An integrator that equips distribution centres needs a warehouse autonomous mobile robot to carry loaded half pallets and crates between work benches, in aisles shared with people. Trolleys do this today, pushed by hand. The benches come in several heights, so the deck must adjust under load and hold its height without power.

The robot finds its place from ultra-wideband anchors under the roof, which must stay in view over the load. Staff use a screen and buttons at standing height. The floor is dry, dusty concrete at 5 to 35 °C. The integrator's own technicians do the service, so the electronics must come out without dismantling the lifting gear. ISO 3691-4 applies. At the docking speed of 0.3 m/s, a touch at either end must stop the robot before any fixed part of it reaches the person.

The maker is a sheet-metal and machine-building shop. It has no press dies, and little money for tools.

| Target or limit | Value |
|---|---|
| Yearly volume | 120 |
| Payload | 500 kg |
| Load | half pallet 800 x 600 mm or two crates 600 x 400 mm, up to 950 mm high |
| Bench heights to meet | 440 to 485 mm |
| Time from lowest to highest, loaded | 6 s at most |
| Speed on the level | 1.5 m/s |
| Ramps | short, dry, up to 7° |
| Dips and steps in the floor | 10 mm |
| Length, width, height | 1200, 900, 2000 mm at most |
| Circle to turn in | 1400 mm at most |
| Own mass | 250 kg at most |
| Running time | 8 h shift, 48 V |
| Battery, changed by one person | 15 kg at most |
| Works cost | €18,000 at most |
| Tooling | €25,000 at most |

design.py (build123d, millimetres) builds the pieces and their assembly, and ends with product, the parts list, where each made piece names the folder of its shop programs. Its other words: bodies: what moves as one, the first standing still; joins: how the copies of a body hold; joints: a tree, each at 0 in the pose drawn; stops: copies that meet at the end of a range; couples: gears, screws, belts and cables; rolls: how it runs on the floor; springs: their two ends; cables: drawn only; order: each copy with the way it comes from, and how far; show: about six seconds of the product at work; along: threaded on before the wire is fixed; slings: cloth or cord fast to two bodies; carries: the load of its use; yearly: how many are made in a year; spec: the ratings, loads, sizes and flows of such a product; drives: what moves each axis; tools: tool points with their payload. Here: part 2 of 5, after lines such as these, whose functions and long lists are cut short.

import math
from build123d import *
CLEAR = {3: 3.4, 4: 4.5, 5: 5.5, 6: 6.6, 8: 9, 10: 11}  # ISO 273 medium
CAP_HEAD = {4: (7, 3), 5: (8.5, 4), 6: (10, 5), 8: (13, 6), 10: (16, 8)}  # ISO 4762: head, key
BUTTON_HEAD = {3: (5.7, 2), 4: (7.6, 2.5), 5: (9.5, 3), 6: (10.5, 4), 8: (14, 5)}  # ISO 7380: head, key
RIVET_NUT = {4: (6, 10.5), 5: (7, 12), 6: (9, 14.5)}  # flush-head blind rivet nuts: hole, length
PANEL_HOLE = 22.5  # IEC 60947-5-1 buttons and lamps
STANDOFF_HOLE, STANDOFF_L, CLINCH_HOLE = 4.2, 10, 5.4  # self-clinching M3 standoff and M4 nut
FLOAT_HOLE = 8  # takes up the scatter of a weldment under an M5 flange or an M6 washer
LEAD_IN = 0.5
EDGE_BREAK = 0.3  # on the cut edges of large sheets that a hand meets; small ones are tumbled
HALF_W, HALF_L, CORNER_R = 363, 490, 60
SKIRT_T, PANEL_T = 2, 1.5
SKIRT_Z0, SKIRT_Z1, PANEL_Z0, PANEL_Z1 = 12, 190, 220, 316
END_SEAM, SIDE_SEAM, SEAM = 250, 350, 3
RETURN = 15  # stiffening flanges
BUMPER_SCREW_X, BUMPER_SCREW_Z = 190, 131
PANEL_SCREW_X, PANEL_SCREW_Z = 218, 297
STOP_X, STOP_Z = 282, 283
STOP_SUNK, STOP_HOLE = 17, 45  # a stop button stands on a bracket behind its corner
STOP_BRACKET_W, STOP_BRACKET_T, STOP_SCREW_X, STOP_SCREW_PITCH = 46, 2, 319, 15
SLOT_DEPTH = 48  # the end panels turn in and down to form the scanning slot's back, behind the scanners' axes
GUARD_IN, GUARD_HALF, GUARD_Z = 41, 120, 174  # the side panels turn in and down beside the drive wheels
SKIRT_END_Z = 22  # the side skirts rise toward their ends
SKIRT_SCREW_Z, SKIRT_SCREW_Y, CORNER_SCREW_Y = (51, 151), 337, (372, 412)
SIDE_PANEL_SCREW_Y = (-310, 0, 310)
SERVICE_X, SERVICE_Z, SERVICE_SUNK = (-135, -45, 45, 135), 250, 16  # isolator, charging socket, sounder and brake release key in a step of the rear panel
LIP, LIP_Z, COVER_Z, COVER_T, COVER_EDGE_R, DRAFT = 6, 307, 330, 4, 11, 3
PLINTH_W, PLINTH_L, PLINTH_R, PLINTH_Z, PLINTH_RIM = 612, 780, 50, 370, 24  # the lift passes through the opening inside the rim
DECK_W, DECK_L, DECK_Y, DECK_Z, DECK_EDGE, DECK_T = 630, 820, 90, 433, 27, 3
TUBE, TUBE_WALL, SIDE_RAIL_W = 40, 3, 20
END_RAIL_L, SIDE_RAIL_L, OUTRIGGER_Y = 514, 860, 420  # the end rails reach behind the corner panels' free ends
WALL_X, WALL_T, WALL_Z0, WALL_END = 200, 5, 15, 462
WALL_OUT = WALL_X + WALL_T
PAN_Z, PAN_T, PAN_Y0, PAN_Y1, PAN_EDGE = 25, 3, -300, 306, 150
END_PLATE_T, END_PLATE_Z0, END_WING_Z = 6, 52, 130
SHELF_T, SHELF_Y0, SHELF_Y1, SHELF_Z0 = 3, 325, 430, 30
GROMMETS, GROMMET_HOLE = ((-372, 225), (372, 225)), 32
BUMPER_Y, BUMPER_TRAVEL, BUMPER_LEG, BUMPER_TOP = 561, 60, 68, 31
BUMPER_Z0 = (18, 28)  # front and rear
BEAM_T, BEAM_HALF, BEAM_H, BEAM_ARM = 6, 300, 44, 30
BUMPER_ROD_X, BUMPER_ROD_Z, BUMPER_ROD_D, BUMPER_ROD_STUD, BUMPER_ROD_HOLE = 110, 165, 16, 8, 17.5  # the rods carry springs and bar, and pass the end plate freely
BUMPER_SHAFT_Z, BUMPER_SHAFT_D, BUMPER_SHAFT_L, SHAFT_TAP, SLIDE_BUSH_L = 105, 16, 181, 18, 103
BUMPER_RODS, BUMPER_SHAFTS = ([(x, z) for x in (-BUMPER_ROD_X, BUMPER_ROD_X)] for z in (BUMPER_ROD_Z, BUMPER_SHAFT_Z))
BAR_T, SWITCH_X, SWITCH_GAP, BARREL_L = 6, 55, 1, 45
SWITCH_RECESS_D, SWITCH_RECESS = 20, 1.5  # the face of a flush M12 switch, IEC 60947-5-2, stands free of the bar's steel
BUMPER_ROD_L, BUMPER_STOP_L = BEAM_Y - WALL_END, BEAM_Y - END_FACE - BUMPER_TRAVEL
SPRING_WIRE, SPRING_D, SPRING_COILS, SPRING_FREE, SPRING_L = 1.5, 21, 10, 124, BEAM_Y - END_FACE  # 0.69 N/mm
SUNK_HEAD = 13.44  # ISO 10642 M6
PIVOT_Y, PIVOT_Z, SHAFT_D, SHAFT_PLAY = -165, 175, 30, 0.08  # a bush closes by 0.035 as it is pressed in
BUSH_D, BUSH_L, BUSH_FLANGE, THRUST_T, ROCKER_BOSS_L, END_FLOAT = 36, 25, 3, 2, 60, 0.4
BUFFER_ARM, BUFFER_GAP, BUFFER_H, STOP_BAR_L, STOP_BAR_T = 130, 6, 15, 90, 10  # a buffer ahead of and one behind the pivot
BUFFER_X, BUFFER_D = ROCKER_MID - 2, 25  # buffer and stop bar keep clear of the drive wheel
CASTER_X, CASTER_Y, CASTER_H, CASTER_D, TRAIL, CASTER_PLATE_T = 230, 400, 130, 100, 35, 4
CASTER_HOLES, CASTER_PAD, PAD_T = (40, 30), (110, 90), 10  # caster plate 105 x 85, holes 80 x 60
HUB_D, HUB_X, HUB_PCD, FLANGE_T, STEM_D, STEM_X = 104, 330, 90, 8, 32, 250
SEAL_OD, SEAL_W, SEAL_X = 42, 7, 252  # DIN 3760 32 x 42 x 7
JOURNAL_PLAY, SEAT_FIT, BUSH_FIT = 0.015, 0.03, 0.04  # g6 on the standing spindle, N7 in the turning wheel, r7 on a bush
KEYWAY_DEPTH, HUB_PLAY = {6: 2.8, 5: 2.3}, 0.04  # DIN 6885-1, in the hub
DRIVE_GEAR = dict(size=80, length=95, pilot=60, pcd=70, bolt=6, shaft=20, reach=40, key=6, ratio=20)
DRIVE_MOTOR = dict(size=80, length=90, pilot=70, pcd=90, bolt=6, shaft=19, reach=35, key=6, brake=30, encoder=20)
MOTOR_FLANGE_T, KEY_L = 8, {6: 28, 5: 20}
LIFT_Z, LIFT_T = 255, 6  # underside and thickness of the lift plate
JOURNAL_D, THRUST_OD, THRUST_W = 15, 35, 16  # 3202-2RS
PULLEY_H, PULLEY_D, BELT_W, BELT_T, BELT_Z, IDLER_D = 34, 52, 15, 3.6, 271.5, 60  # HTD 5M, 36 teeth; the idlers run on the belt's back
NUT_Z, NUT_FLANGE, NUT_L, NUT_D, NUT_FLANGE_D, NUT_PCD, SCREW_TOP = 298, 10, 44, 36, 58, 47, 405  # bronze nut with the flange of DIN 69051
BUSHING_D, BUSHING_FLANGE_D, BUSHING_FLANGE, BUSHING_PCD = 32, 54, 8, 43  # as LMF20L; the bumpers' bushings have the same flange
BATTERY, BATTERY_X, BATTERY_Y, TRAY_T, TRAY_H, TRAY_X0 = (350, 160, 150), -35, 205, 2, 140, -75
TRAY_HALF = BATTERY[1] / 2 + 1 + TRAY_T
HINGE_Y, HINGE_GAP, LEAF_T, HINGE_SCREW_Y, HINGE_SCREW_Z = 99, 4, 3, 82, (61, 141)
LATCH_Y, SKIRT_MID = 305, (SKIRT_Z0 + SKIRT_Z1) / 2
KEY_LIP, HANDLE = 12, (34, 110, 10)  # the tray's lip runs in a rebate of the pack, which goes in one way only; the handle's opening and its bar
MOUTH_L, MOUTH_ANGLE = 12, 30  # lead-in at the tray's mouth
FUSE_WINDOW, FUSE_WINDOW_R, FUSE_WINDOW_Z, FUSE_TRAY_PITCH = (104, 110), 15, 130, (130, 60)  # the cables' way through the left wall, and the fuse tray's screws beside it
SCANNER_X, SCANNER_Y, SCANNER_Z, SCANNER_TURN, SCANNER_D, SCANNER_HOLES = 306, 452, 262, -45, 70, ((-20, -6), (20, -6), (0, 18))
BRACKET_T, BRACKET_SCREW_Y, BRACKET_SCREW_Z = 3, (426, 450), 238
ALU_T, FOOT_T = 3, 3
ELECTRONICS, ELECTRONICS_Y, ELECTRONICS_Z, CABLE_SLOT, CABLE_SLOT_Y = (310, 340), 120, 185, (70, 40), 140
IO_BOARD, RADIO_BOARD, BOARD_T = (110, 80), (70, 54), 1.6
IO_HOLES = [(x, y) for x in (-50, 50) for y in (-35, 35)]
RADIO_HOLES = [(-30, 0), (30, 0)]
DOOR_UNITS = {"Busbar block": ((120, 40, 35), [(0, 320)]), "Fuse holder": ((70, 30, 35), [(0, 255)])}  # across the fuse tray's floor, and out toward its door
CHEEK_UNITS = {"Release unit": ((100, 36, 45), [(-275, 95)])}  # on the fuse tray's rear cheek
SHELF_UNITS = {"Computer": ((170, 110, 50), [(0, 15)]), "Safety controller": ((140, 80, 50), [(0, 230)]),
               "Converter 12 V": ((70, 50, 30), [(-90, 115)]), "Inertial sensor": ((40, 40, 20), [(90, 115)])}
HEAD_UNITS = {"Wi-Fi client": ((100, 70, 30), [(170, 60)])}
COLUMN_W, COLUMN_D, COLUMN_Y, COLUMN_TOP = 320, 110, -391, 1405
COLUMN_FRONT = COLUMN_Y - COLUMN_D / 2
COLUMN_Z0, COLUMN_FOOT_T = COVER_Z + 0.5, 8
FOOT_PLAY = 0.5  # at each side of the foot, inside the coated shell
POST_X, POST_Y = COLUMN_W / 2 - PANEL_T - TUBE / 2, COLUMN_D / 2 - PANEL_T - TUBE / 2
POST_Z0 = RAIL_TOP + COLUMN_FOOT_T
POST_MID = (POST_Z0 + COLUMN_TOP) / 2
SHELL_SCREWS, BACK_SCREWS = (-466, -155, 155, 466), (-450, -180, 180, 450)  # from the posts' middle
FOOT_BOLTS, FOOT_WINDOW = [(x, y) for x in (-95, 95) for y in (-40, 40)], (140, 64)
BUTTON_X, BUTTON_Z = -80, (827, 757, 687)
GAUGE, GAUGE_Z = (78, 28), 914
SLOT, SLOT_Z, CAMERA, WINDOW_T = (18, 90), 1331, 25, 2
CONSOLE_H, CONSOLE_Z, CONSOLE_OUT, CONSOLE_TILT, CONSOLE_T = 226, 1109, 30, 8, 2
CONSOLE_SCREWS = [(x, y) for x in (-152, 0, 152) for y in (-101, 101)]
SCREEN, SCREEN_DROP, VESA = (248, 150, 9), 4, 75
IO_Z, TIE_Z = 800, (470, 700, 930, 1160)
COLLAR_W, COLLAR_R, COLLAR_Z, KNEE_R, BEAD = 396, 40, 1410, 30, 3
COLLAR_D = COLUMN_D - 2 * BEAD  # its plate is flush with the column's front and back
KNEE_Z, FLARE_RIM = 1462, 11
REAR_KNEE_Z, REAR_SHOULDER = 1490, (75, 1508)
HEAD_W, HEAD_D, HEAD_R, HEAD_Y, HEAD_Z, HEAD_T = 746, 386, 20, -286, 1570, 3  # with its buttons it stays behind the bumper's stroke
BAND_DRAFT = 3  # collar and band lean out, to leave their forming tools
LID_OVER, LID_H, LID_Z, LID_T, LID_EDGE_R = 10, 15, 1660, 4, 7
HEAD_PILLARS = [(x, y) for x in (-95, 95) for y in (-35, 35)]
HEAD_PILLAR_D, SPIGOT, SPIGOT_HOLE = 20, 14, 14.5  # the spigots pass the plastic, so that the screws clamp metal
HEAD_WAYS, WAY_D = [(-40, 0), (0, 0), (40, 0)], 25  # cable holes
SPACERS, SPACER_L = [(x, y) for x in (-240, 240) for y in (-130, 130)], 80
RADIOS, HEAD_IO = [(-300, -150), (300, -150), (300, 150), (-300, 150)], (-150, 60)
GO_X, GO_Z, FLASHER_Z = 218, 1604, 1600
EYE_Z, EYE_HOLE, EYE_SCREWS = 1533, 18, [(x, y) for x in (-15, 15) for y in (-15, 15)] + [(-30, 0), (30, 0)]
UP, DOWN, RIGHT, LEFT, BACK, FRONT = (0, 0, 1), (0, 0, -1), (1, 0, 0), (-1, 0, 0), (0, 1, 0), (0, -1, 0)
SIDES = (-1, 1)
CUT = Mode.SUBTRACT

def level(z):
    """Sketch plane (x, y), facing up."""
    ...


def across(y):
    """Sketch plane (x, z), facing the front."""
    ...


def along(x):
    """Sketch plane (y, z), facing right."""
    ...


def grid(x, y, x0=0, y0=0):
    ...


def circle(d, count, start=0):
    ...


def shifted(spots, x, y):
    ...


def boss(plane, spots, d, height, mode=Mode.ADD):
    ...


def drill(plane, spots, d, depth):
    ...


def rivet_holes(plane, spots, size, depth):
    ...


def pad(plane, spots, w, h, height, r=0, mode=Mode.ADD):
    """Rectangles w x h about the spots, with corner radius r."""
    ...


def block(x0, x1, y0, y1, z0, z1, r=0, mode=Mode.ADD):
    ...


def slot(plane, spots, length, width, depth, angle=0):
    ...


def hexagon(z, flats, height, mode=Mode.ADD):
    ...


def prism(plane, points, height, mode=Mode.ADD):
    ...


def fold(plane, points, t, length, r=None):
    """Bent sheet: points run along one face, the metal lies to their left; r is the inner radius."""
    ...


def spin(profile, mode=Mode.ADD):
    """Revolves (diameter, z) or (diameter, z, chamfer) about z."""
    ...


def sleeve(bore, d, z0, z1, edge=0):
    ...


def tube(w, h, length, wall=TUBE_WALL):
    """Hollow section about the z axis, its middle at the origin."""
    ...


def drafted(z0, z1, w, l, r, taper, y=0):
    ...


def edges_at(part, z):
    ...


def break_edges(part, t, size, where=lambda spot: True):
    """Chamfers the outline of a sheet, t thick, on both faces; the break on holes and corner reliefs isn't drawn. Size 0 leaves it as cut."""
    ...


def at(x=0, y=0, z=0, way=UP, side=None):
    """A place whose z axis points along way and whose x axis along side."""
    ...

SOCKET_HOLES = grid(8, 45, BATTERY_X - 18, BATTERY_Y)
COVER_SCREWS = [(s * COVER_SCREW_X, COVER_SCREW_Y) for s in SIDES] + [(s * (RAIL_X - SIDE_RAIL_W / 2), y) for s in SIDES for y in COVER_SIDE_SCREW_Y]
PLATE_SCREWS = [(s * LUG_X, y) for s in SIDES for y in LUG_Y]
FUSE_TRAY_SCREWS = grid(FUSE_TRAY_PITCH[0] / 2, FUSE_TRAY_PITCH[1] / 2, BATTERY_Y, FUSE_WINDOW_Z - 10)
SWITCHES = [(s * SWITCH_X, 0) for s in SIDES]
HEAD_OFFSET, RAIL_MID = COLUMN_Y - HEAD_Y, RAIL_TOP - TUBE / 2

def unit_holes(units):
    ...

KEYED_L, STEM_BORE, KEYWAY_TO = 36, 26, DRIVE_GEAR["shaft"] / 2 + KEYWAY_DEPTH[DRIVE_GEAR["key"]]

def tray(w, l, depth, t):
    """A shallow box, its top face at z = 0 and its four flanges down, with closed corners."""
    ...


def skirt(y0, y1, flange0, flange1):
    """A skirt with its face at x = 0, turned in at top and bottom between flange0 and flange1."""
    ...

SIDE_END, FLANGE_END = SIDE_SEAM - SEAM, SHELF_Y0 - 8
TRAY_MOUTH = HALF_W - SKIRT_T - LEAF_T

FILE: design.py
def make_bumper_beam():
    """Ties the panel and both corners together; z = 0 is its inner face, and its y is the height."""
    low, high = END_PLATE_Z0 + 3, BUMPER_ROD_Z + 15
    with BuildPart() as beam:
        pad(level(0), [(0, BUMPER_SCREW_Z)], 2 * BEAM_HALF, BEAM_H, BEAM_T, 3)
        pad(level(0), [(s * BUMPER_ROD_X, (low + high) / 2) for s in SIDES], BEAM_ARM, high - low, BEAM_T, 5)
        drill(level(BEAM_T), [(s * BUMPER_SCREW_X, BUMPER_SCREW_Z) for s in SIDES], 6, BEAM_T)
        with Locations(*[(x, z, BEAM_T) for x, z in BUMPER_RODS + BUMPER_SHAFTS]):
            CounterSinkHole(CLEAR[6] / 2, SUNK_HEAD / 2, BEAM_T, 90)
    return beam.part


def make_bumper_rod():
    """Its M6 stud is screwed into the bar with thread locker; its other end is tapped M6 for the beam."""
    tap = BUMPER_ROD_L - SHAFT_TAP
    with BuildPart() as rod:
        spin([*shank(6, BUMPER_ROD_STUD), (BUMPER_ROD_D, 0, LEAD_IN), (BUMPER_ROD_D, BUMPER_ROD_L, LEAD_IN), (6, BUMPER_ROD_L), (6, tap), (5, tap), (5, tap - 5), (0, tap - 5)])
    return rod.part


def make_bumper_spring():
    return make_ring(SPRING_D - 2 * SPRING_WIRE, SPRING_D, SPRING_L)


def make_bumper_bar():
    """Joins the two rods behind the end plate, stops the bumper's way out and carries the switches; z = 0 faces the plate."""
    with BuildPart() as bar:
        pad(level(0), [(0, 0)], 2 * BUMPER_ROD_X + 26, 26, -BAR_T, 4)
        drill(level(0), [(s * BUMPER_ROD_X, 0) for s in SIDES], 6, BAR_T)
        drill(level(0), SWITCHES, 12, BAR_T)  # M12 x 1
        drill(level(0), SWITCHES, SWITCH_RECESS_D, SWITCH_RECESS)
    return bar.part


def make_skirt_end():
    """Flat, so that it fits all four corners; x = 0 is the middle of its thickness."""
    with BuildPart() as panel:
        prism(along(-SKIRT_T / 2), [(SIDE_SEAM, SKIRT_Z0, 2), (SHELF_Y1, SKIRT_END_Z, 2), (SHELF_Y1, SKIRT_Z1, 2), (SIDE_SEAM, SKIRT_Z1, 2)], SKIRT_T)
        drill(along(SKIRT_T / 2), [(y, z) for y in CORNER_SCREW_Y for z in SKIRT_SCREW_Z], CLEAR[5], SKIRT_T)
    return panel.part


def make_short_skirt(edge=EDGE_BREAK):
    with BuildPart() as panel:
        skirt(-SIDE_END, HINGE_Y - HINGE_GAP, -FLANGE_END, HINGE_Y - 40)
        drill(along(0), [(-SKIRT_SCREW_Y, z) for z in SKIRT_SCREW_Z] + [(HINGE_SCREW_Y, z) for z in HINGE_SCREW_Z], CLEAR[5], SKIRT_T)
        break_edges(panel.part, SKIRT_T, edge)
    return panel.part


def make_battery_door():
    """Alike above and below its middle, so that it also shuts the fuse bay."""
    with BuildPart() as door:
        skirt(HINGE_Y + HINGE_GAP, SIDE_END, HINGE_Y + 35, FLANGE_END)
        drill(along(0), [(LATCH_Y, SKIRT_MID)], 19.5, SKIRT_T)
    return door.part


def corner(t, z0, z1, leg):
    """The rear right corner, about the corner of its outline."""
    fold(level(z0), [(0, -leg), (0, 0), (END_SEAM - HALF_W, 0)], t, z1 - z0, CORNER_R - t)


def corner_skirt(z0):
    """Alike above and below its middle, so that it fits both ends of its bumper."""
    half = (SKIRT_Z1 - z0) / 2
    corner(SKIRT_T, -half, half, BUMPER_LEG)


def make_corner_skirt():
    with BuildPart() as panel:
        corner_skirt(BUMPER_Z0[0])
    return panel.part


def make_rear_corner_skirt():
    with BuildPart() as panel:
        corner_skirt(BUMPER_Z0[1])
    return panel.part


def upper_corner(hole):
    corner(PANEL_T, PANEL_Z0, PANEL_Z1, HALF_L - SIDE_SEAM)
    drill(along(0), [(y - HALF_L, PANEL_SCREW_Z) for y in CORNER_SCREW_Y], CLEAR[5], PANEL_T)
    drill(across(-PANEL_T), [(STOP_X - HALF_W, STOP_Z)], hole, PANEL_T)


def make_scanner_corner():
    with BuildPart() as panel:
        upper_corner(PANEL_HOLE)
    return panel.part


def make_stop_corner():
    with BuildPart() as panel:
        upper_corner(STOP_HOLE)
        mirror(about=Plane.YZ, mode=Mode.REPLACE)
    return panel.part


def make_stop_bracket():
    """Both legs stand on the outrigger, so a blow on the button goes straight into the frame. The origin is the button's seat, which faces the front."""
    half, depth, screw, middle = STOP_BRACKET_W / 2, HALF_L - STOP_SUNK - OUTRIGGER_Y - TUBE / 2, STOP_SCREW_X - STOP_X, RAIL_MID - STOP_Z
    with BuildPart() as bracket:
        fold(level(-20), [(-half, depth), (-half, 0), (half, 0), (half, depth - STOP_BRACKET_T), (screw + 11, depth - STOP_BRACKET_T)], STOP_BRACKET_T, middle + 37)
        drill(across(0), [(0, 0)], PANEL_HOLE, STOP_BRACKET_T)
        drill(across(depth - STOP_BRACKET_T), [(screw, middle + s * STOP_SCREW_PITCH / 2) for s in SIDES], FLOAT_HOLE, STOP_BRACKET_T)
    return bracket.part


def end_panel(face):
    half = END_SEAM - SEAM
    fold(across(half), [(-SLOT_DEPTH, SKIRT_Z1 + 1), (-SLOT_DEPTH, PANEL_Z0), *face, (0, PANEL_Z1)], PANEL_T, 2 * half)
    drill(along(0), [(s * PANEL_SCREW_X, PANEL_SCREW_Z) for s in SIDES], CLEAR[6], PANEL_T)


def make_front_panel(edge=EDGE_BREAK):
    with BuildPart() as panel:
        end_panel([(0, PANEL_Z0)])
        break_edges(panel.part, PANEL_T, edge)
    return panel.part


def make_rear_panel(edge=EDGE_BREAK):
    step = SERVICE_Z + 30
    with BuildPart() as panel:
        end_panel([(-SERVICE_SUNK, PANEL_Z0), (-SERVICE_SUNK, step), (0, step)])
        drill(along(-SERVICE_SUNK), [(x, SERVICE_Z) for x in SERVICE_X], PANEL_HOLE, PANEL_T)
        break_edges(panel.part, PANEL_T, edge)
    return panel.part


def make_side_panel(edge=EDGE_BREAK):
    with BuildPart() as panel:
        fold(across(SIDE_END), [(-RETURN, PANEL_Z0), (0, PANEL_Z0), (0, PANEL_Z1)], PANEL_T, 2 * SIDE_END)
        fold(across(GUARD_HALF), [(-GUARD_IN, GUARD_Z), (-GUARD_IN, PANEL_Z0), (-RETURN, PANEL_Z0)], PANEL_T, 2 * GUARD_HALF)  # keeps fingers from the wheel
        drill(along(0), [(y, PANEL_SCREW_Z) for y in SIDE_PANEL_SCREW_Y], CLEAR[5], PANEL_T)
        break_edges(panel.part, PANEL_T, edge)
    return panel.part


def cover_body(wall=0, below=0):
    """The top cover as a solid, with z = 0 at its lip; with wall, the room under it."""
    top, plinth, slope = COVER_Z - LIP_Z - wall, PLINTH_Z - LIP_Z - wall, math.tan(math.radians(DRAFT))
    grow, inset = below * slope - wall, wall * (1 - slope)
    with BuildPart() as body:
        drafted(-below, top, 2 * (HALF_W + LIP + grow), 2 * (HALF_L + LIP + grow), CORNER_R + LIP + grow, DRAFT)
        fillet(edges_at(body.part, top), COVER_EDGE_R - wall)
        drafted(top, plinth, PLINTH_W - 2 * inset, PLINTH_L - 2 * inset, PLINTH_R - inset, DRAFT, DECK_Y)
        fillet(edges_at(body.part, plinth), COVER_EDGE_R - wall)
        fillet(body.faces().filter_by(Plane.XY).sort_by(Axis.Z)[1].inner_wires()[0].edges(), 2 + wall)
    return body.part


LIFT_OPENING = (PLINTH_W - 2 * PLINTH_RIM, PLINTH_L - 2 * PLINTH_RIM, 25)
COLUMN_NOTCH, FILLER_SEAM = (COLUMN_W, COLUMN_Y + COLUMN_D / 2 - 0.5, 3.5), 1  # open to the front: width, rear edge, corners


def make_top_cover():
    top = COVER_Z - LIP_Z
    with BuildPart() as cover:
        add(cover_body())
        add(cover_body(COVER_T, 1), mode=CUT)
        pad(level(top + 10), [(0, DECK_Y)], *LIFT_OPENING[:2], 50, LIFT_OPENING[2], CUT)
        block(-COLUMN_NOTCH[0] / 2, COLUMN_NOTCH[0] / 2, -BUMPER_Y, COLUMN_NOTCH[1], 0, top, COLUMN_NOTCH[2], CUT)
        drill(level(top), COVER_SCREWS[2:], FLOAT_HOLE, COVER_T)
    return cover.part


def make_cover_filler():
    """Closes the top cover's notch ahead of the column, with the same edge."""
    top, half, front = COVER_Z - LIP_Z, COLUMN_NOTCH[0] / 2 - FILLER_SEAM, -HALF_L - LIP
    with BuildPart() as filler:
        fold(along(-half), [(COLUMN_FRONT + 0.5, top), (front + top * math.tan(math.radians(DRAFT)), top), (front, 0)], COVER_T, 2 * half, COVER_EDGE_R - COVER_T)
        drill(level(top), COVER_SCREWS[:2], FLOAT_HOLE, COVER_T)
    return filler.part


TRAY_END = TRAY_MOUTH - 16


def hinge_lug():
    """On a tray's front cheek: it carries the door's hinge and the end of the skirt."""
    fold(level(15), [(TRAY_MOUTH, HINGE_SCREW_Y - BATTERY_Y - 12), (TRAY_MOUTH, TRAY_T - TRAY_HALF), (TRAY_END - 4, TRAY_T - TRAY_HALF)], TRAY_T, TRAY_H - 15)
    rivet_holes(along(TRAY_MOUTH), [(HINGE_SCREW_Y - BATTERY_Y, z - PAN_Z) for z in HINGE_SCREW_Z], 5, TRAY_T)


def make_battery_tray(edge=EDGE_BREAK):
    lip_end = TRAY_MOUTH - 40
    mouth = [(TRAY_END - 5, 0), (TRAY_END + 3, 0), (TRAY_END + 3 + MOUTH_L, -MOUTH_L * math.tan(math.radians(MOUTH_ANGLE)))]
    with BuildPart() as channel:
        fold(along(TRAY_X0), [(-TRAY_HALF, TRAY_H), (-TRAY_HALF, 0), (TRAY_HALF, 0), (TRAY_HALF, TRAY_H - 3 * TRAY_T)], TRAY_T, TRAY_END - TRAY_X0)
        fold(along(TRAY_X0), [(TRAY_HALF, TRAY_H - 10), (TRAY_HALF, TRAY_H), (TRAY_HALF - TRAY_T - KEY_LIP, TRAY_H)], TRAY_T, lip_end - TRAY_X0)
        fold(across(TRAY_HALF - 10), mouth, TRAY_T, 2 * TRAY_HALF - 20)
        fold(level(15), [(x, TRAY_HALF - y) for x, y in mouth[::-1]], TRAY_T, 45)  # below the latch
        hinge_lug()
        drill(level(TRAY_T), shifted(SOCKET_HOLES, 0, -BATTERY_Y), CLEAR[5], TRAY_T)
        break_edges(channel.part, TRAY_T, edge)
    return channel.part


FUSE_FLOOR, FUSE_CHEEK = at(0, 0, TRAY_T, UP, BACK), at(0, TRAY_HALF - TRAY_T, 0, FRONT)  # the floor's y points out of the left side


def make_fuse_tray():
    """Screwed to the outside of the left wall; it holds all fuses and the brake release's battery just behind the door."""
    root, flange, low = WALL_OUT + 10, FUSE_TRAY_PITCH[0] / 2 - 10, FUSE_TRAY_SCREWS[0][1] - PAN_Z - 12
    with BuildPart() as channel:
        fold(along(root), [(-TRAY_HALF, TRAY_H), (-TRAY_HALF, 0), (TRAY_HALF, 0), (TRAY_HALF, TRAY_H)], TRAY_T, TRAY_END - root)
        fold(level(low), [(WALL_OUT, -flange), (WALL_OUT, -TRAY_HALF), (root, -TRAY_HALF)], TRAY_T, TRAY_H - low)
        fold(level(low), [(root, TRAY_HALF), (WALL_OUT, TRAY_HALF), (WALL_OUT, flange)], TRAY_T, TRAY_H - low)
        hinge_lug()
        drill(along(WALL_OUT + TRAY_T), shifted(FUSE_TRAY_SCREWS, -BATTERY_Y, -PAN_Z), FLOAT_HOLE, TRAY_T)
        mirror(about=Plane.YZ, mode=Mode.REPLACE)
        rivet_holes(Plane(FUSE_FLOOR), unit_holes(DOOR_UNITS), 4, TRAY_T)
        rivet_holes(Plane(FUSE_CHEEK), unit_holes(CHEEK_UNITS), 4, TRAY_T)
        drill(across(-TRAY_HALF), unit_holes(CHEEK_UNITS), FLOAT_HOLE, TRAY_T)  # lets a driver through
    return channel.part


def make_scanner_bracket():
    """For the front left corner; the origin is the middle of the scanner's base."""
    wall, y0, y1 = SCANNER_X - WALL_OUT, SCANNER_Y - BRACKET_SCREW_Y[1] - 14, SCANNER_Y - BRACKET_SCREW_Y[0] + 11
    with BuildPart() as bracket:
        fold(across(y1), [(wall, -36), (wall, BRACKET_T), (50, BRACKET_T)], BRACKET_T, y1 - y0)
        prism(level(0), [(50, y0), (50, y1), (-28, y1, 6), (-28, 0, 10), (0, -28, 10), (25, -28, 10)], BRACKET_T)
        drill(level(BRACKET_T).rotated((0, 0, SCANNER_TURN)), SCANNER_HOLES, CLEAR[5], BRACKET_T)
        rivet_holes(along(wall), [(SCANNER_Y - y, BRACKET_SCREW_Z - SCANNER_Z) for y in BRACKET_SCREW_Y], 6, BRACKET_T)
    return bracket.part


HEAD_PILLAR_L = HEAD_Z + HEAD_T - COLLAR_Z


def make_head_pillar():
    """Alike at both ends, and tapped M8."""
    half = [(0, 26), (6.8, 26), (6.8, 20), (8, 20), (8, 0), (SPIGOT, 0, LEAD_IN), (SPIGOT, HEAD_T), (HEAD_PILLAR_D, HEAD_T, LEAD_IN)]
    with BuildPart() as post:
        spin(half + [(p[0], HEAD_PILLAR_L - p[1], *p[2:]) for p in half[::-1]])
    return post.part


def make_electronics_plate():
    with BuildPart() as plate:
        pad(level(0), [(0, ELECTRONICS_Y)], *ELECTRONICS, -ALU_T, 8)
        drill(level(0), PLATE_SCREWS, FLOAT_HOLE, ALU_T)
        drill(level(0), unit_holes(SHELF_UNITS), CLINCH_HOLE, ALU_T)
        slot(level(0), [(0, CABLE_SLOT_Y)], *CABLE_SLOT, ALU_T)
    return plate.part


# ======== Column
def make_column_post():
    """Alike above and below its middle, so that it fits both sides."""
    with BuildPart() as post:
        tube(TUBE, TUBE, COLUMN_TOP - POST_Z0)
        rivet_holes(along(TUBE / 2), [(0, z) for z in SHELL_SCREWS], 6, TUBE_WALL)
        rivet_holes(across(TUBE / 2 - TUBE_WALL), [(0, z) for z in BACK_SCREWS], 5, TUBE_WALL)
    return post.part


def make_column_foot():
    with BuildPart() as foot:
        pad(level(0), [(0, 0)], COLUMN_W - 2 * (PANEL_T + FOOT_PLAY), COLUMN_D - 2 * PANEL_T, COLUMN_FOOT_T, 5)
        pad(level(0), [(0, 0)], *FOOT_WINDOW, COLUMN_FOOT_T, 15, CUT)
        drill(level(COLUMN_FOOT_T), FOOT_BOLTS, CLEAR[10], COLUMN_FOOT_T)
        drill(level(COLUMN_FOOT_T), [(s * POST_X, POST_Y) for s in SIDES], 12, COLUMN_FOOT_T)  # vents the posts
    return foot.part


def make_collar_plate(edge=EDGE_BREAK):
    t = COLLAR_Z - COLUMN_TOP
    with BuildPart() as plate:
        pad(level(0), [(0, 0)], COLLAR_W + 2 * BEAD, COLLAR_D + 2 * BEAD, t, COLLAR_R + BEAD)
        slot(level(t), [(0, 0)], 130, 50, t)
        drill(level(t), HEAD_PILLARS, CLEAR[8], t)
        break_edges(plate.part, t, edge)
    return plate.part


def make_column_shell(edge=EDGE_BREAK):
    """Its front face is y = 0."""
    half, face = COLUMN_W / 2, across(0)
    with BuildPart() as shell:
        fold(level(COLUMN_Z0), [(-half, COLUMN_D), (-half, 0), (half, 0), (half, COLUMN_D)], PANEL_T, COLUMN_TOP - 0.5 - COLUMN_Z0)
        drill(face, [(BUTTON_X, z) for z in BUTTON_Z], PANEL_HOLE, PANEL_T)
        pad(face, [(BUTTON_X, GAUGE_Z)], GAUGE[0] - 6, GAUGE[1] - 5, -PANEL_T, mode=CUT)
        slot(face, [(0, SLOT_Z)], SLOT[1], SLOT[0], PANEL_T, 90)
        pad(face, [(0, CONSOLE_Z)], 290, 150, -PANEL_T, 12, CUT)  # behind the console
        drill(along(half), [(COLUMN_D / 2 + POST_Y, POST_MID + z) for z in SHELL_SCREWS], CLEAR[6], COLUMN_W)
        break_edges(shell.part, PANEL_T, edge)
    return shell.part


def make_column_back(edge=EDGE_BREAK):
    """Its inner face is y = 0."""
    with BuildPart() as back:
        pad(across(0), [(0, (COLUMN_Z0 + COLUMN_TOP - 0.5) / 2)], COLUMN_W - 2 * PANEL_T - 1, COLUMN_TOP - 0.5 - COLUMN_Z0, -PANEL_T, 2)
        drill(across(0), [(s * POST_X, POST_MID + z) for s in SIDES for z in BACK_SCREWS], CLEAR[6], PANEL_T)
        drill(across(0), shifted(IO_HOLES, 0, IO_Z), STANDOFF_HOLE, PANEL_T)
        break_edges(back.part, PANEL_T, edge)
    return back.part


# The console's face, leaning back like a desk
TILT = math.radians(CONSOLE_TILT)
DESK = at(0, COLUMN_FRONT - CONSOLE_OUT, CONSOLE_Z, (0, -math.cos(TILT), math.sin(TILT)))
PLUG_X, PLUG_Y = -SCREEN[0] / 2 - 7, 38


def make_console(edge=EDGE_BREAK):
    def depth(y):
        return CONSOLE_OUT / math.cos(TILT) - y * math.tan(TILT)
    half, side = CONSOLE_H / 2, COLUMN_W / 2
    with BuildPart() as console:
        tray(COLUMN_W, CONSOLE_H, depth(-half) + 1, CONSOLE_T)
        low, high = depth(CONSOLE_T - half), depth(half)
        prism(along(-side), [(-half, -low), (CONSOLE_T - half, -low), (half - CONSOLE_T - 0.4, -depth(half - CONSOLE_T - 0.4)), (half - CONSOLE_T - 0.4, -high),
                             (half, -high), (half, -80), (-half, -80)], COLUMN_W, CUT)
        pad(level(0), [(0, 0)], 280, 176, -CONSOLE_T, 10, CUT)
        rivet_holes(level(0), CONSOLE_SCREWS, 4, CONSOLE_T)
        break_edges(console.part, CONSOLE_T, edge, lambda spot: min(side - abs(spot.X), half - abs(spot.Y)) < CONSOLE_T / 2)  # its outside only
    return console.part


def make_screen_panel(edge=EDGE_BREAK):
    with BuildPart() as panel:
        pad(level(0), [(0, 0)], COLUMN_W, CONSOLE_H, SKIRT_T, 2)
        drill(level(SKIRT_T), CONSOLE_SCREWS, CLEAR[4], SKIRT_T)
        drill(level(SKIRT_T), grid(VESA / 2, VESA / 2, 0, -SCREEN_DROP), CLEAR[4], SKIRT_T)  # VESA 75
        slot(level(SKIRT_T), [(PLUG_X, PLUG_Y)], 60, 11, SKIRT_T, 90)
        break_edges(panel.part, SKIRT_T, edge)
    return panel.part


CAMERA_BACK = WINDOW_T + 1 + CAMERA


def make_camera_bracket():
    """Its feet lie on y = 0."""
    with BuildPart() as bracket:
        fold(level(-32), [(-48, 0), (-26, 0), (-26, CAMERA_BACK), (26, CAMERA_BACK), (26, 0), (48, 0)], PANEL_T, 64)
        drill(across(CAMERA_BACK), [(0, s * 22.5) for s in SIDES], CLEAR[3], PANEL_T)
    return bracket.part


def make_camera_window():
    with BuildPart() as window:
        pad(level(0), [(0, 0)], SLOT[0] + 24, SLOT[1] + 24, WINDOW_T, 6)
    return window.part


# ======== Head
FLARE_H, FLARE_IN, FLARE_GAP, LEAN = HEAD_Z - COLLAR_Z, 4.5, 1.5, math.radians(BAND_DRAFT)  # the band seats on the pillars, clear of the formed rim and its scatter of 1.25
RIM_Z = FLARE_H - FLARE_RIM


def flare_face(collar, knee, reach, top=HEAD_Z - FLARE_RIM):
    """One face of the flare: how far out it starts, at what height, and how it leans."""
    foot = collar + (knee - COLLAR_Z) * math.tan(LEAN)
    return foot, knee - COLLAR_Z, math.atan2(reach - foot, top - knee)


FLARE_SIDE, FLARE_FRONT = flare_face(COLLAR_W / 2, KNEE_Z, HEAD_W / 2 - FLARE_IN), flare_face(COLLAR_D / 2, KNEE_Z, HEAD_D / 2 + HEAD_OFFSET - FLARE_IN)
FLARE_NAPE = flare_face(COLLAR_D / 2, REAR_KNEE_Z, *REAR_SHOULDER)

FLARE_REAR = (REAR_SHOULDER[0], REAR_SHOULDER[1] - COLLAR_Z, math.atan2(HEAD_D / 2 - HEAD_OFFSET - FLARE_IN - REAR_SHOULDER[0], HEAD_Z - FLARE_RIM - REAR_SHOULDER[1]))


def flare_reach(face, z, wall=0):
    foot, knee, lean = face
    return foot + (z - knee) * math.tan(lean) - wall / math.cos(lean)


def flare_body(wall=0, above=0):
    """Collar, flare and rim as a solid, with z = 0 on the collar plate; with wall, the room in it."""
    root, rim, inset = KNEE_Z - COLLAR_Z - 10, RIM_Z + 0.6 * wall, wall * (1 / math.cos(LEAN) - math.tan(LEAN))
    faces, grow = (FLARE_SIDE, FLARE_FRONT, FLARE_REAR), (FLARE_RIM + above) * math.tan(LEAN) - wall
    shoulder = FLARE_REAR[1] + wall * (1 / math.cos(FLARE_REAR[2]) - 1 / math.cos(FLARE_NAPE[2])) / (math.tan(FLARE_REAR[2]) - math.tan(FLARE_NAPE[2]))
    sections = {**{z: [flare_reach(face, z, wall) for face in (FLARE_SIDE, FLARE_FRONT, FLARE_NAPE)] for z in (root, shoulder)},
                rim: [max(flare_reach(face, rim, wall), flare_reach(face, RIM_Z) - wall) for face in faces],
                FLARE_H + above: [flare_reach(face, RIM_Z) + grow for face in faces]}
    with BuildPart() as funnel:
        for z, (side, front, rear) in sections.items():
            with BuildSketch(level(z)):
                with Locations((0, (rear - front) / 2)):
                    RectangleRounded(2 * side, front + rear, HEAD_R - wall)
        loft(ruled=True)
    with BuildPart() as body:
        add(Solid(Shell([Face(face.outer_wire()) if face.is_planar else face for face in funnel.faces()])))  # its flat faces as true planes
        drafted(wall, RIM_Z - 50, COLLAR_W - 2 * inset, COLLAR_D - 2 * inset, COLLAR_R - inset, -BAND_DRAFT)
        fillet([e for e in body.edges() if root < (e @ 0.5).Z < REAR_KNEE_Z - COLLAR_Z + 10], KNEE_R + wall)
        fillet(edges_at(body.part, wall) + edges_at(body.part, rim), 2 * HEAD_T - wall)
    return body.part


EYE = Plane((0, -flare_reach(FLARE_FRONT, EYE_Z - COLLAR_Z), EYE_Z - COLLAR_Z), RIGHT, (0, -math.cos(FLARE_FRONT[2]), -math.sin(FLARE_FRONT[2])))


def make_flare():
    with BuildPart() as flare:
        add(flare_body(0, -FLARE_GAP))
        add(flare_body(HEAD_T, 1), mode=CUT)
        drill(level(HEAD_T), HEAD_PILLARS, SPIGOT_HOLE, HEAD_T)
        drill(level(HEAD_T), HEAD_WAYS, WAY_D, HEAD_T)
        drill(EYE, [(0, 0)], EYE_HOLE, 2 * HEAD_T)
        drill(EYE, EYE_SCREWS, CLEAR[3], 2 * HEAD_T)
    return flare.part


BAND_H = LID_Z - LID_T - HEAD_Z - 2


def band_body(wall=0, above=0, edge=2 * HEAD_T):
    """The band as a solid, with z = 0 at its floor; with wall, the room in it."""
    inset = wall * (1 / math.cos(LEAN) - math.tan(LEAN))
    with BuildPart() as body:
        drafted(wall, BAND_H + above, HEAD_W - 2 * inset, HEAD_D - 2 * inset, HEAD_R - inset, -BAND_DRAFT)
        fillet(edges_at(body.part, wall), edge - wall)
    return body.part


def on_band(x, y, z, way):
    """The band's leaning wall at height z, facing way."""
    out = (z - HEAD_Z) * math.tan(LEAN)
    return at(x + way[0] * out, y + way[1] * out, z - HEAD_Z, (way[0] * math.cos(LEAN), way[1] * math.cos(LEAN), -math.sin(LEAN)))


GO_BUTTONS = [on_band(s * GO_X, -HEAD_D / 2, GO_Z, FRONT) for s in SIDES]
FLASHERS = [on_band(s * HEAD_W / 2, 0, FLASHER_Z, (s, 0, 0)) for s in SIDES]


def head_holes(z, t, pillar_hole):
    drill(level(z), shifted(HEAD_PILLARS, 0, HEAD_OFFSET), pillar_hole, t)
    drill(level(z), SPACERS, CLEAR[5], t)


def make_head_band():
    with BuildPart() as band:
        add(band_body())
        add(band_body(HEAD_T, 1), mode=CUT)
        head_holes(HEAD_T, HEAD_T, SPIGOT_HOLE)
        drill(level(HEAD_T), shifted(HEAD_WAYS, 0, HEAD_OFFSET), WAY_D, HEAD_T)
        drill(level(HEAD_T), unit_holes(HEAD_UNITS), 12, HEAD_T)  # room for clinch nuts
        for place in GO_BUTTONS + FLASHERS:
            drill(Plane(place), [(0, 0)], PANEL_HOLE, 2 * HEAD_T)
    return band.part


def lid_body(wall=0, below=0):
    """The lid as a solid, with z = 0 at its edge; with wall, the room under it."""
    grow = LID_OVER + below * math.tan(math.radians(DRAFT)) - wall
    with BuildPart() as body:
        drafted(-below, LID_H - wall, HEAD_W + 2 * grow, HEAD_D + 2 * grow, HEAD_R + grow, DRAFT)
        fillet(edges_at(body.part, LID_H - wall), LID_EDGE_R - wall)
    return body.part


def make_head_lid():
    with BuildPart() as lid:
        add(lid_body())
        add(lid_body(LID_T, 1), mode=CUT)
        drill(level(LID_H), [(0, 0)], PANEL_HOLE, LID_T)
        drill(level(LID_H), SPACERS, CLEAR[5], LID_T)
    return lid.part


RADIO_PLACES = [at(x, y, 0, UP, RIGHT if y > 0 else LEFT) for x, y in RADIOS]
ANTENNA_STANDOFFS = [hole for spot in RADIOS for hole in shifted(RADIO_HOLES, *spot)] + shifted(IO_HOLES, *HEAD_IO)


def make_antenna_plate():
    """Each radio's antenna stands out over a notch in its edge, 20 from the nearest metal."""
    with BuildPart() as plate:
        pad(level(0), [(0, 0)], HEAD_W - 50, 2 * abs(RADIOS[0][1]) + 16, -ALU_T, 5)
        pad(level(0), RADIOS, 44, 30, -ALU_T, 5, CUT)
        slot(level(0), [(0, HEAD_OFFSET)], 130, 50, ALU_T)
        head_holes(0, ALU_T, CLEAR[8])
        drill(level(0), ANTENNA_STANDOFFS, STANDOFF_HOLE, ALU_T)
        drill(level(0), unit_holes(HEAD_UNITS), CLINCH_HOLE, ALU_T)
    return plate.part


def make_io_board():
    with BuildPart() as board:
        pad(level(0), [(0, 0)], *IO_BOARD, BOARD_T)
        drill(level(BOARD_T), IO_HOLES, 3.2, BOARD_T)
    return board.part


def make_radio_board():
    with BuildPart() as board:
        pad(level(0), [(0, 0)], *RADIO_BOARD, BOARD_T)
        drill(level(BOARD_T), RADIO_HOLES, 3.2, BOARD_T)
    return board.part


# ======== Standard fasteners
def shank(d, length, top=0):
    tip = min(0.6, 0.12 * d)
    return [(0, -length), (d, -length, tip), (d, top)]


def make_cap_screw(d, length):
    head, key = CAP_HEAD[d]
    with BuildPart() as screw:
        spin([*shank(d, length), (head, 0), (head, d, d / 10), (0, d)])
        hexagon(d, key, -0.55 * d, CUT)
    return screw.part


def make_button_screw(d, length):
    (head, key), high = BUTTON_HEAD[d], 0.55 * d
    with BuildPart() as screw:
        spin([*shank(d, length), (head, 0), (head, 0.15 * high), (0.9 * head, 0.4 * high), (0.7 * head, 0.72 * high), (0.5 * head, high), (0, high)])
        hexagon(high, key, -0.65 * high, CUT)
    return screw.part


def make_cover_screw():
    """ISO 7380-2, M5 x 16."""
    with BuildPart() as screw:
        spin([*shank(5, 16), (11.8, 0), (11.8, 1), (8.7, 1), (7, 2.1), (4.8, 2.75), (0, 2.75)])
        hexagon(2.75, 3, -1.8, CUT)
    return screw.part


def make_sunk_screw(d, length):
    with BuildPart() as screw:
        spin([*shank(d, length, (d - SUNK_HEAD) / 2), (SUNK_HEAD, 0), (0, 0)])
        hexagon(0, 4, -2.6, CUT)
    return screw.part


def make_set_screw(d, length):
    with BuildPart() as screw:
        spin([*shank(d, length), (0, 0)])
        hexagon(0, d / 2, -d / 2, CUT)
    return screw.part


SCREWS = {  # standard, size, length; all with a locking patch, DIN 267-28
    "Shelf screw": ("ISO4762", 6, 20), "Set screw": ("ISO4026", 8, 10), "Shaft screw": ("ISO4762", 10, 20), "Spindle screw": ("ISO4762", 8, 16),
    "Gearbox screw": ("ISO4762", 6, 25), "Motor screw": ("ISO4762", 6, 20), "Hub screw": ("ISO4762", 6, 20), "Caster screw": ("ISO4762", 10, 16),
    "Lift plate screw": ("ISO4762", 6, 20), "Guard screw": ("ISO7380", 5, 12), "Pulley screw": ("ISO4026", 4, 6), "Housing screw": ("ISO4762", 6, 20),
    "Nut screw": ("ISO4762", 6, 20), "Lift gearbox screw": ("ISO4762", 5, 16), "Lift motor screw": ("ISO4762", 5, 16),
    "Bushing screw": ("ISO4762", 5, 16), "Stop washer screw": ("ISO7380", 8, 20), "Deck screw": ("ISO7380", 8, 20), "Socket screw": ("ISO4762", 5, 20),
    "Floor unit screw": ("ISO7380", 4, 12), "Door unit screw": ("ISO7380", 4, 12), "Unit screw": ("ISO7380", 4, 8), "Pillar foot screw": ("ISO7380", 8, 20),
    "Pillar top screw": ("ISO7380", 8, 20), "Scanner screw": ("ISO4762", 5, 10), "Bracket screw": ("ISO4762", 6, 20),
    "Bumper screw": ("ISO7380", 6, 10), "Rod screw": ("ISO10642", 6, 20), "Corner skirt screw": ("ISO7380", 5, 12), "Side skirt screw": ("ISO7380", 5, 12),
    "Hinge screw": ("ISO7380", 5, 16), "End panel screw": ("ISO7380", 6, 16), "Panel screw": ("ISO7380", 5, 12), "Foot screw": ("ISO4762", 10, 20),
    "Shell screw": ("ISO7380", 6, 16), "Back screw": ("ISO7380", 5, 12), "Console screw": ("ISO7380", 4, 12), "Screen screw": ("ISO7380", 4, 6),
    "Camera screw": ("ISO7380", 3, 6), "Board screw": ("ISO7380", 3, 6), "Sensor screw": ("ISO7380", 3, 8), "Spacer screw": ("ISO7380", 5, 12),
    "Lid screw": ("ISO7380", 5, 12), "Boss screw": ("ISO4762", 8, 16), "Guide screw": ("ISO7380", 8, 25), "Slide bush screw": ("ISO4762", 5, 16), "Beam screw": ("ISO10642", 6, 20),
}


def make_screw(name):
    standard, d, length = SCREWS[name]
    return {"ISO4762": make_cap_screw, "ISO7380": make_button_screw, "ISO10642": make_sunk_screw, "ISO4026": make_set_screw}[standard](d, length)


def make_nut(d, flats, height):
    with BuildPart() as nut:
        hexagon(0, flats, height)
        drill(level(height), [(0, 0)], d, height)
    return nut.part


def make_ring(bore, d, height, edge=0):
    with BuildPart() as ring:
        sleeve(bore, d, 0, height, edge)
    return ring.part


def make_slotted_nut(d, outer, height):
    """A shaft's lock nut, or a panel's ring nut."""
    with BuildPart() as nut:
        sleeve(d, outer, 0, height, 0.5)
        pad(level(0), circle(outer, 4), 3, 3, height, mode=CUT)
    return nut.part


def make_clinch_nut():
    with BuildPart() as nut:
        spin([(4, -0.9), (CLINCH_HOLE, -0.9), (CLINCH_HOLE, 0), (7.9, 0), (7.9, 2), (4, 2)])
    return nut.part


def make_rivet_nut(d):
    """z = 0 is flush with the sheet."""
    hole, length = RIVET_NUT[d]
    with BuildPart() as nut:
        spin([(d, -length), (hole, -length, 0.4), (hole, 0), (d, 0)])  # its thin head and the bulge behind the sheet are left out
    return nut.part


def make_idler_nut():
    """ISO 7040, M10."""
    with BuildPart() as nut:
        hexagon(0, 16, 8.4)
        spin([(0, 8.4), (15, 8.4), (12.8, 11.4), (0, 11.4)])
        drill(level(11.4), [(0, 0)], 10, 11.4)
    return nut.part


def make_stud_spacer(d, flats, length):
    """Hexagon spacer with a stud of 8 below and a tapped hole above."""
    with BuildPart() as spacer:
        hexagon(0, flats, length)
        spin([*shank(d, 8), (0, 0)])
        drill(level(length), [(0, 0)], d, 12)
    return spacer.part


def make_key(width):
    """DIN 6885 A, its bottom at x = 0."""
    with BuildPart() as key:
        with BuildSketch(along(0)):
            SlotOverall(KEY_L[width], width, rotation=90)
        extrude(amount=width)
    return key.part


def key_floor(shaft, width):
    return shaft / 2 - width / 2 - 0.5


def keyseat(shaft, width, z):
    slot(along(shaft / 2), [(0, z)], KEY_L[width], width, shaft / 2 - key_floor(shaft, width), 90)


# ======== Bought running gear and lift parts
def make_inner_ring(d, outer, width):
    return make_ring(d, d + 0.3 * (outer - d), width, 0.3)


def make_outer_ring(d, outer, width):
    """With its balls and seals."""
    seal, race = d + 0.3 * (outer - d) + 0.1, outer - 0.33 * (outer - d)
    with BuildPart() as ring:
        spin([(seal, 0.6), (race, 0.6), (race, 0), (outer, 0, 0.5), (outer, width, 0.5), (race, width), (race, width - 0.6), (seal, width - 0.6)])
    return ring.part


def make_bush():
    with BuildPart() as bush:
        spin([(SHAFT_D, -BUSH_L, LEAD_IN), (BUSH_D + BUSH_FIT, -BUSH_L, LEAD_IN), (BUSH_D + BUSH_FIT, 0), (44, 0), (44, BUSH_FLANGE), (SHAFT_D, BUSH_FLANGE, LEAD_IN)])
    return bush.part


def make_lip_seal():
    with BuildPart() as seal:
        spin([(STEM_D, 2), (STEM_D + 3, 2), (STEM_D + 3, 5), (SEAL_OD - 3, 5), (SEAL_OD - 3, 0), (SEAL_OD + 0.2, 0), (SEAL_OD + 0.2, SEAL_W, LEAD_IN), (STEM_D + 2, SEAL_W), (STEM_D, 4)])
    return seal.part


def make_hub_cap():
    """The rubber skin of 0.8 on its shell is squeezed by 0.15."""
    with BuildPart() as cap:
        spin([(0, 0), (STEM_BORE + 0.3, 0), (STEM_BORE + 0.3, -6.5, LEAD_IN), (STEM_BORE - 3, -6.5), (STEM_BORE - 3, -1.5), (0, -1.5)])
    return cap.part


def make_o_ring():
    with BuildPart() as ring:
        Torus(73.5 / 2, 0.75)
    return ring.part


def make_buffer():
    with BuildPart() as buffer:
        spin([(0, 0), (BUFFER_D, 0), (BUFFER_D, BUFFER_H, 2), (0, BUFFER_H)])
        spin([*shank(8, STOP_BAR_T), (0, 0)])
    return buffer.part


def make_slide_bush():
    """A ball bushing with a cage at each end; z = 0 is the end plate's outer face."""
    bore, tail = BUMPER_SHAFT_D + 0.02, BUSHING_FLANGE - SLIDE_BUSH_L
    with BuildPart() as bush:
        spin([(bore, tail), (BUSHING_D, tail, 1), (BUSHING_D, 0), (BUSHING_FLANGE_D, 0), (BUSHING_FLANGE_D, BUSHING_FLANGE), (bore, BUSHING_FLANGE, LEAD_IN)])
        drill(level(BUSHING_FLANGE), circle(BUSHING_PCD, 4, 45), CLEAR[5], BUSHING_FLANGE)
    return bush.part


def make_bumper_shaft():
    """z = 0 is its tapped end, on the beam."""
    with BuildPart() as shaft:
        spin([(0, -BUMPER_SHAFT_L), (BUMPER_SHAFT_D, -BUMPER_SHAFT_L, 1), (BUMPER_SHAFT_D, 0, 0.3), (6, 0), (6, -SHAFT_TAP), (0, -SHAFT_TAP)])
    return shaft.part


def make_grommet():
    with BuildPart() as grommet:
        spin([(25, -1.5), (GROMMET_HOLE + 4, -1.5), (GROMMET_HOLE + 4, 0), (GROMMET_HOLE, 0), (GROMMET_HOLE, WALL_T), (GROMMET_HOLE + 1.4, WALL_T), (GROMMET_HOLE - 2, WALL_T + 2), (25, WALL_T + 2)])
    return grommet.part


def make_edge_trim():
    """z = 0 is the top of the plate."""
    length, width = CABLE_SLOT
    with BuildPart() as trim:
        for z, height, over in ((0, 1.5, 3), (-ALU_T, ALU_T, 0), (-ALU_T - 1.5, 1.5, 0.7)):
            with BuildSketch(level(z)):
                SlotOverall(length + 2 * over, width + 2 * over)
                SlotOverall(length - 4, width - 4, mode=CUT)
            extrude(amount=height)
    return trim.part


def make_window_trim():
    """z = 0 is the wall's inner face."""
    (width, height), r = FUSE_WINDOW, FUSE_WINDOW_R
    with BuildPart() as trim:
        for z, thick, over in ((-1.5, 1.5, 3), (0, WALL_T, 0), (WALL_T, 1.5, 0.7)):
            pad(level(z), [(0, 0)], width + 2 * over, height + 2 * over, thick, r + over)
        pad(level(-1.5), [(0, 0)], width - 4, height - 4, WALL_T + 3, r - 2, CUT)
    return trim.part


def make_cable_tie():
    """On its adhesive base at z = 0; the cables run along y."""
    with BuildPart() as tie:
        pad(level(0), [(0, 0)], 25, 25, 3, 2)
        pad(across(2.4), [(0, 8)], 20.4, 11.4, 4.8, 4)
        pad(across(2.4), [(0, 8)], 18, 9, 4.8, 3, CUT)
    return tie.part


def make_gearbox(gear, motor):
    """z = 0 is the output face."""
    size, back, shaft = gear["size"], -gear["length"], gear["shaft"]
    with BuildPart() as box:
        sleeve(0, size, back, 0, 1)
        pad(level(back), [(0, 0)], size, size, 22, 6)
        sleeve(0, gear["pilot"] - 0.03, 0, 3)
        spin([(0, 3), (shaft + 5.1, 3), (shaft + 5.1, -20), (size - 16, -20), (size - 16, back + 38), (32.1, back + 38), (32.1, back + 4), (motor["pilot"], back + 4), (motor["pilot"], back), (0, back)], CUT)
        drill(level(0), circle(gear["pcd"], 4, 45), gear["bolt"], 14)
        drill(level(back + 14), circle(motor["pcd"], 4, 45), motor["bolt"], 14)
        if gear is DRIVE_GEAR:
            spin([(71.4, back), (75.8, back), (75.8, back + 1.15), (71.4, back + 1.15)], CUT)  # O-ring groove
    return box.part


def make_gear_output(gear):
    """Planet carrier and keyed shaft."""
    shaft, carrier, split = gear["shaft"], gear["size"] - 20, max(38 - gear["length"], -50) + 6
    with BuildPart() as output:
        spin([(0, split), (carrier, split), (carrier, -20.1), (shaft + 5, -20.1), (shaft + 5, 4), (shaft, 4), (shaft, gear["reach"], 1), (0, gear["reach"])])
        keyseat(shaft, gear["key"], gear["reach"] - 4 - KEY_L[gear["key"]] / 2)
    return output.part


def make_gear_input(gear, motor):
    """Keyed hub and sun gear."""
    back, split = -gear["length"], max(38 - gear["length"], -50) + 5.5
    with BuildPart() as hub:
        spin([(motor["shaft"], back + 6, LEAD_IN), (32, back + 6), (32, back + 38.1), (40, back + 38.1), (40, split), (0, split), (0, back + motor["reach"] + 1), (motor["shaft"], back + motor["reach"] + 1)])
        block(0, motor["shaft"] / 2 + KEYWAY_DEPTH[gear["key"]], -gear["key"] / 2, gear["key"] / 2, back, back + motor["reach"] + 1, mode=CUT)
    return hub.part


PLUG_L = 10


def plugs(sockets):
    """Keyed sockets with their plugs in."""
    for spot, way, d in sockets.values():
        plane = Plane(at(*spot, way))
        boss(plane.offset(-1), [(0, 0)], d, PLUG_L + 1)
        pad(plane.offset(-1), [(d / 2, 0)], 2, 2.5, 6)


def motor_sockets(motor, part):
    """A drive motor's encoder has a second channel, for the safety controller."""
    side, body, brake = motor["size"] / 2 - 1, motor["length"], motor["brake"]
    second = {"speed": ((-side, 0, -body - brake - 10), LEFT, 12)} if motor is DRIVE_MOTOR else {}
    return {"motor": {"power": ((side, 0, -40), RIGHT, 16)}, "brake": {"brake": ((side, 0, -body - brake / 2), RIGHT, 10)},
            "encoder": {"encoder": ((side, 0, -body - brake - 10), RIGHT, 12), **second}}[part]


def motor_section(motor, z0, z1, part, room):
    with BuildSketch(level(z0)) as sketch:
        RegularPolygon(motor["size"] / 2 - 1, 8, major_radius=False, rotation=22.5)
    extrude(sketch.sketch, amount=z1 - z0)
    plugs(motor_sockets(motor, part))
    spin(room, CUT)


def make_motor(motor):
    """Housing and stator; z = 0 is the flange's face."""
    size, back, bore = motor["size"], -motor["length"], motor["shaft"] + 1.1
    with BuildPart() as stator:
        pad(level(0), [(0, 0)], size, size, -MOTOR_FLANGE_T, 6)
        sleeve(0, motor["pilot"] - 0.03, 0, 3)
        motor_section(motor, back, 0, "motor", [(0, 3), (bore, 3), (bore, -14), (size / 2 + 1, -14), (size / 2 + 1, back + 10), (bore, back + 10), (bore, back), (0, back)])
        drill(level(0), circle(motor["pcd"], 4, 45), CLEAR[motor["bolt"]], MOTOR_FLANGE_T)
    return stator.part


def make_brake(motor):
    z1, bore = -motor["length"], motor["shaft"] + 3
    z0 = z1 - motor["brake"]
    with BuildPart() as brake:
        motor_section(motor, z0, z1, "brake", [(0, z1), (motor["size"] - 18, z1), (motor["size"] - 18, z1 - 6), (bore, z1 - 6), (bore, z0), (0, z0)])
    return brake.part


def make_encoder(motor):
    z1 = -motor["length"] - motor["brake"]
    z0 = z1 - motor["encoder"]
    with BuildPart() as encoder:
        motor_section(motor, z0, z1, "encoder", [(0, z1), (44, z1), (44, z0 + 5), (0, z0 + 5)])
    return encoder.part


def motor_key_z(motor):
    return motor["reach"] - 2 - KEY_L[motor["key"]] / 2


def make_rotor(motor):
    """Shaft, magnets, brake disc and code disc."""
    size, shaft, back, end = motor["size"], motor["shaft"], -motor["length"], -motor["length"] - motor["brake"] - 10
    with BuildPart() as rotor:
        sleeve(0, shaft, 0, motor["reach"])
        sleeve(0, shaft + 1, end, 0)
        sleeve(0, size / 2, back + 10.1, -14.1)
        sleeve(0, size - 20, back - 5.7, back - 0.3)
        sleeve(0, 40, end, end + 1)
        keyseat(shaft, motor["key"], motor_key_z(motor))
    return rotor.part


def make_caster_plate():
    with BuildPart() as plate:
        pad(level(0), [(0, 0)], 105, 85, -CASTER_PLATE_T, 10)
        spin([(0, -4), (72, -4), (72, -12, 2), (20, -12), (20, -20.2), (28, -20.2), (28, -24), (0, -24)])  # upper race and king pin
        drill(level(0), grid(*CASTER_HOLES), CLEAR[10], CASTER_PLATE_T)
    return plate.part


CASTER_AXLE = CASTER_D / 2 - CASTER_H


def make_caster_fork():
    with BuildPart() as fork:
        sleeve(20.1, 78, -20.1, -12.1, 1)
        for x in (-25, 21):
            prism(along(x), [(-28, -20.1), (28, -20.1), (TRAIL + 15, CASTER_AXLE + 8, 20), (TRAIL + 15, CASTER_AXLE - 14, 12), (TRAIL - 12, CASTER_AXLE - 14, 12)], 4)
        boss(along(-25), [(TRAIL, CASTER_AXLE)], 12, 50)
        for x in (-30, 25):
            boss(along(x), [(TRAIL, CASTER_AXLE)], 18, 5)
    return fork.part


def make_caster_wheel():
    half = [(12.1, 20.8), (28, 20.8), (28, 13), (CASTER_D - 26, 13), (CASTER_D - 22, 19), (CASTER_D, 19, 3)]
    with BuildPart() as wheel:
        spin(half + [(p[0], -p[1], *p[2:]) for p in half[::-1]])
    return wheel.part


PULLEY_KEY_Z, PULLEY_SCREW_Z, PULLEY_HUB = 20, 11, 26
SCREW_NUT, SCREW_THREAD = (24, 8.4), 11  # GUK 15 x 1: outside and height


def make_lead_screw():
    """z = 0 is the top of its bearing."""
    with BuildPart() as screw:
        spin([*shank(JOURNAL_D, THRUST_W + SCREW_THREAD, PULLEY_H), (20, PULLEY_H), (20, SCREW_TOP - LIFT_Z, 1), (0, SCREW_TOP - LIFT_Z)])
        keyseat(JOURNAL_D, 5, PULLEY_KEY_Z)
    return screw.part
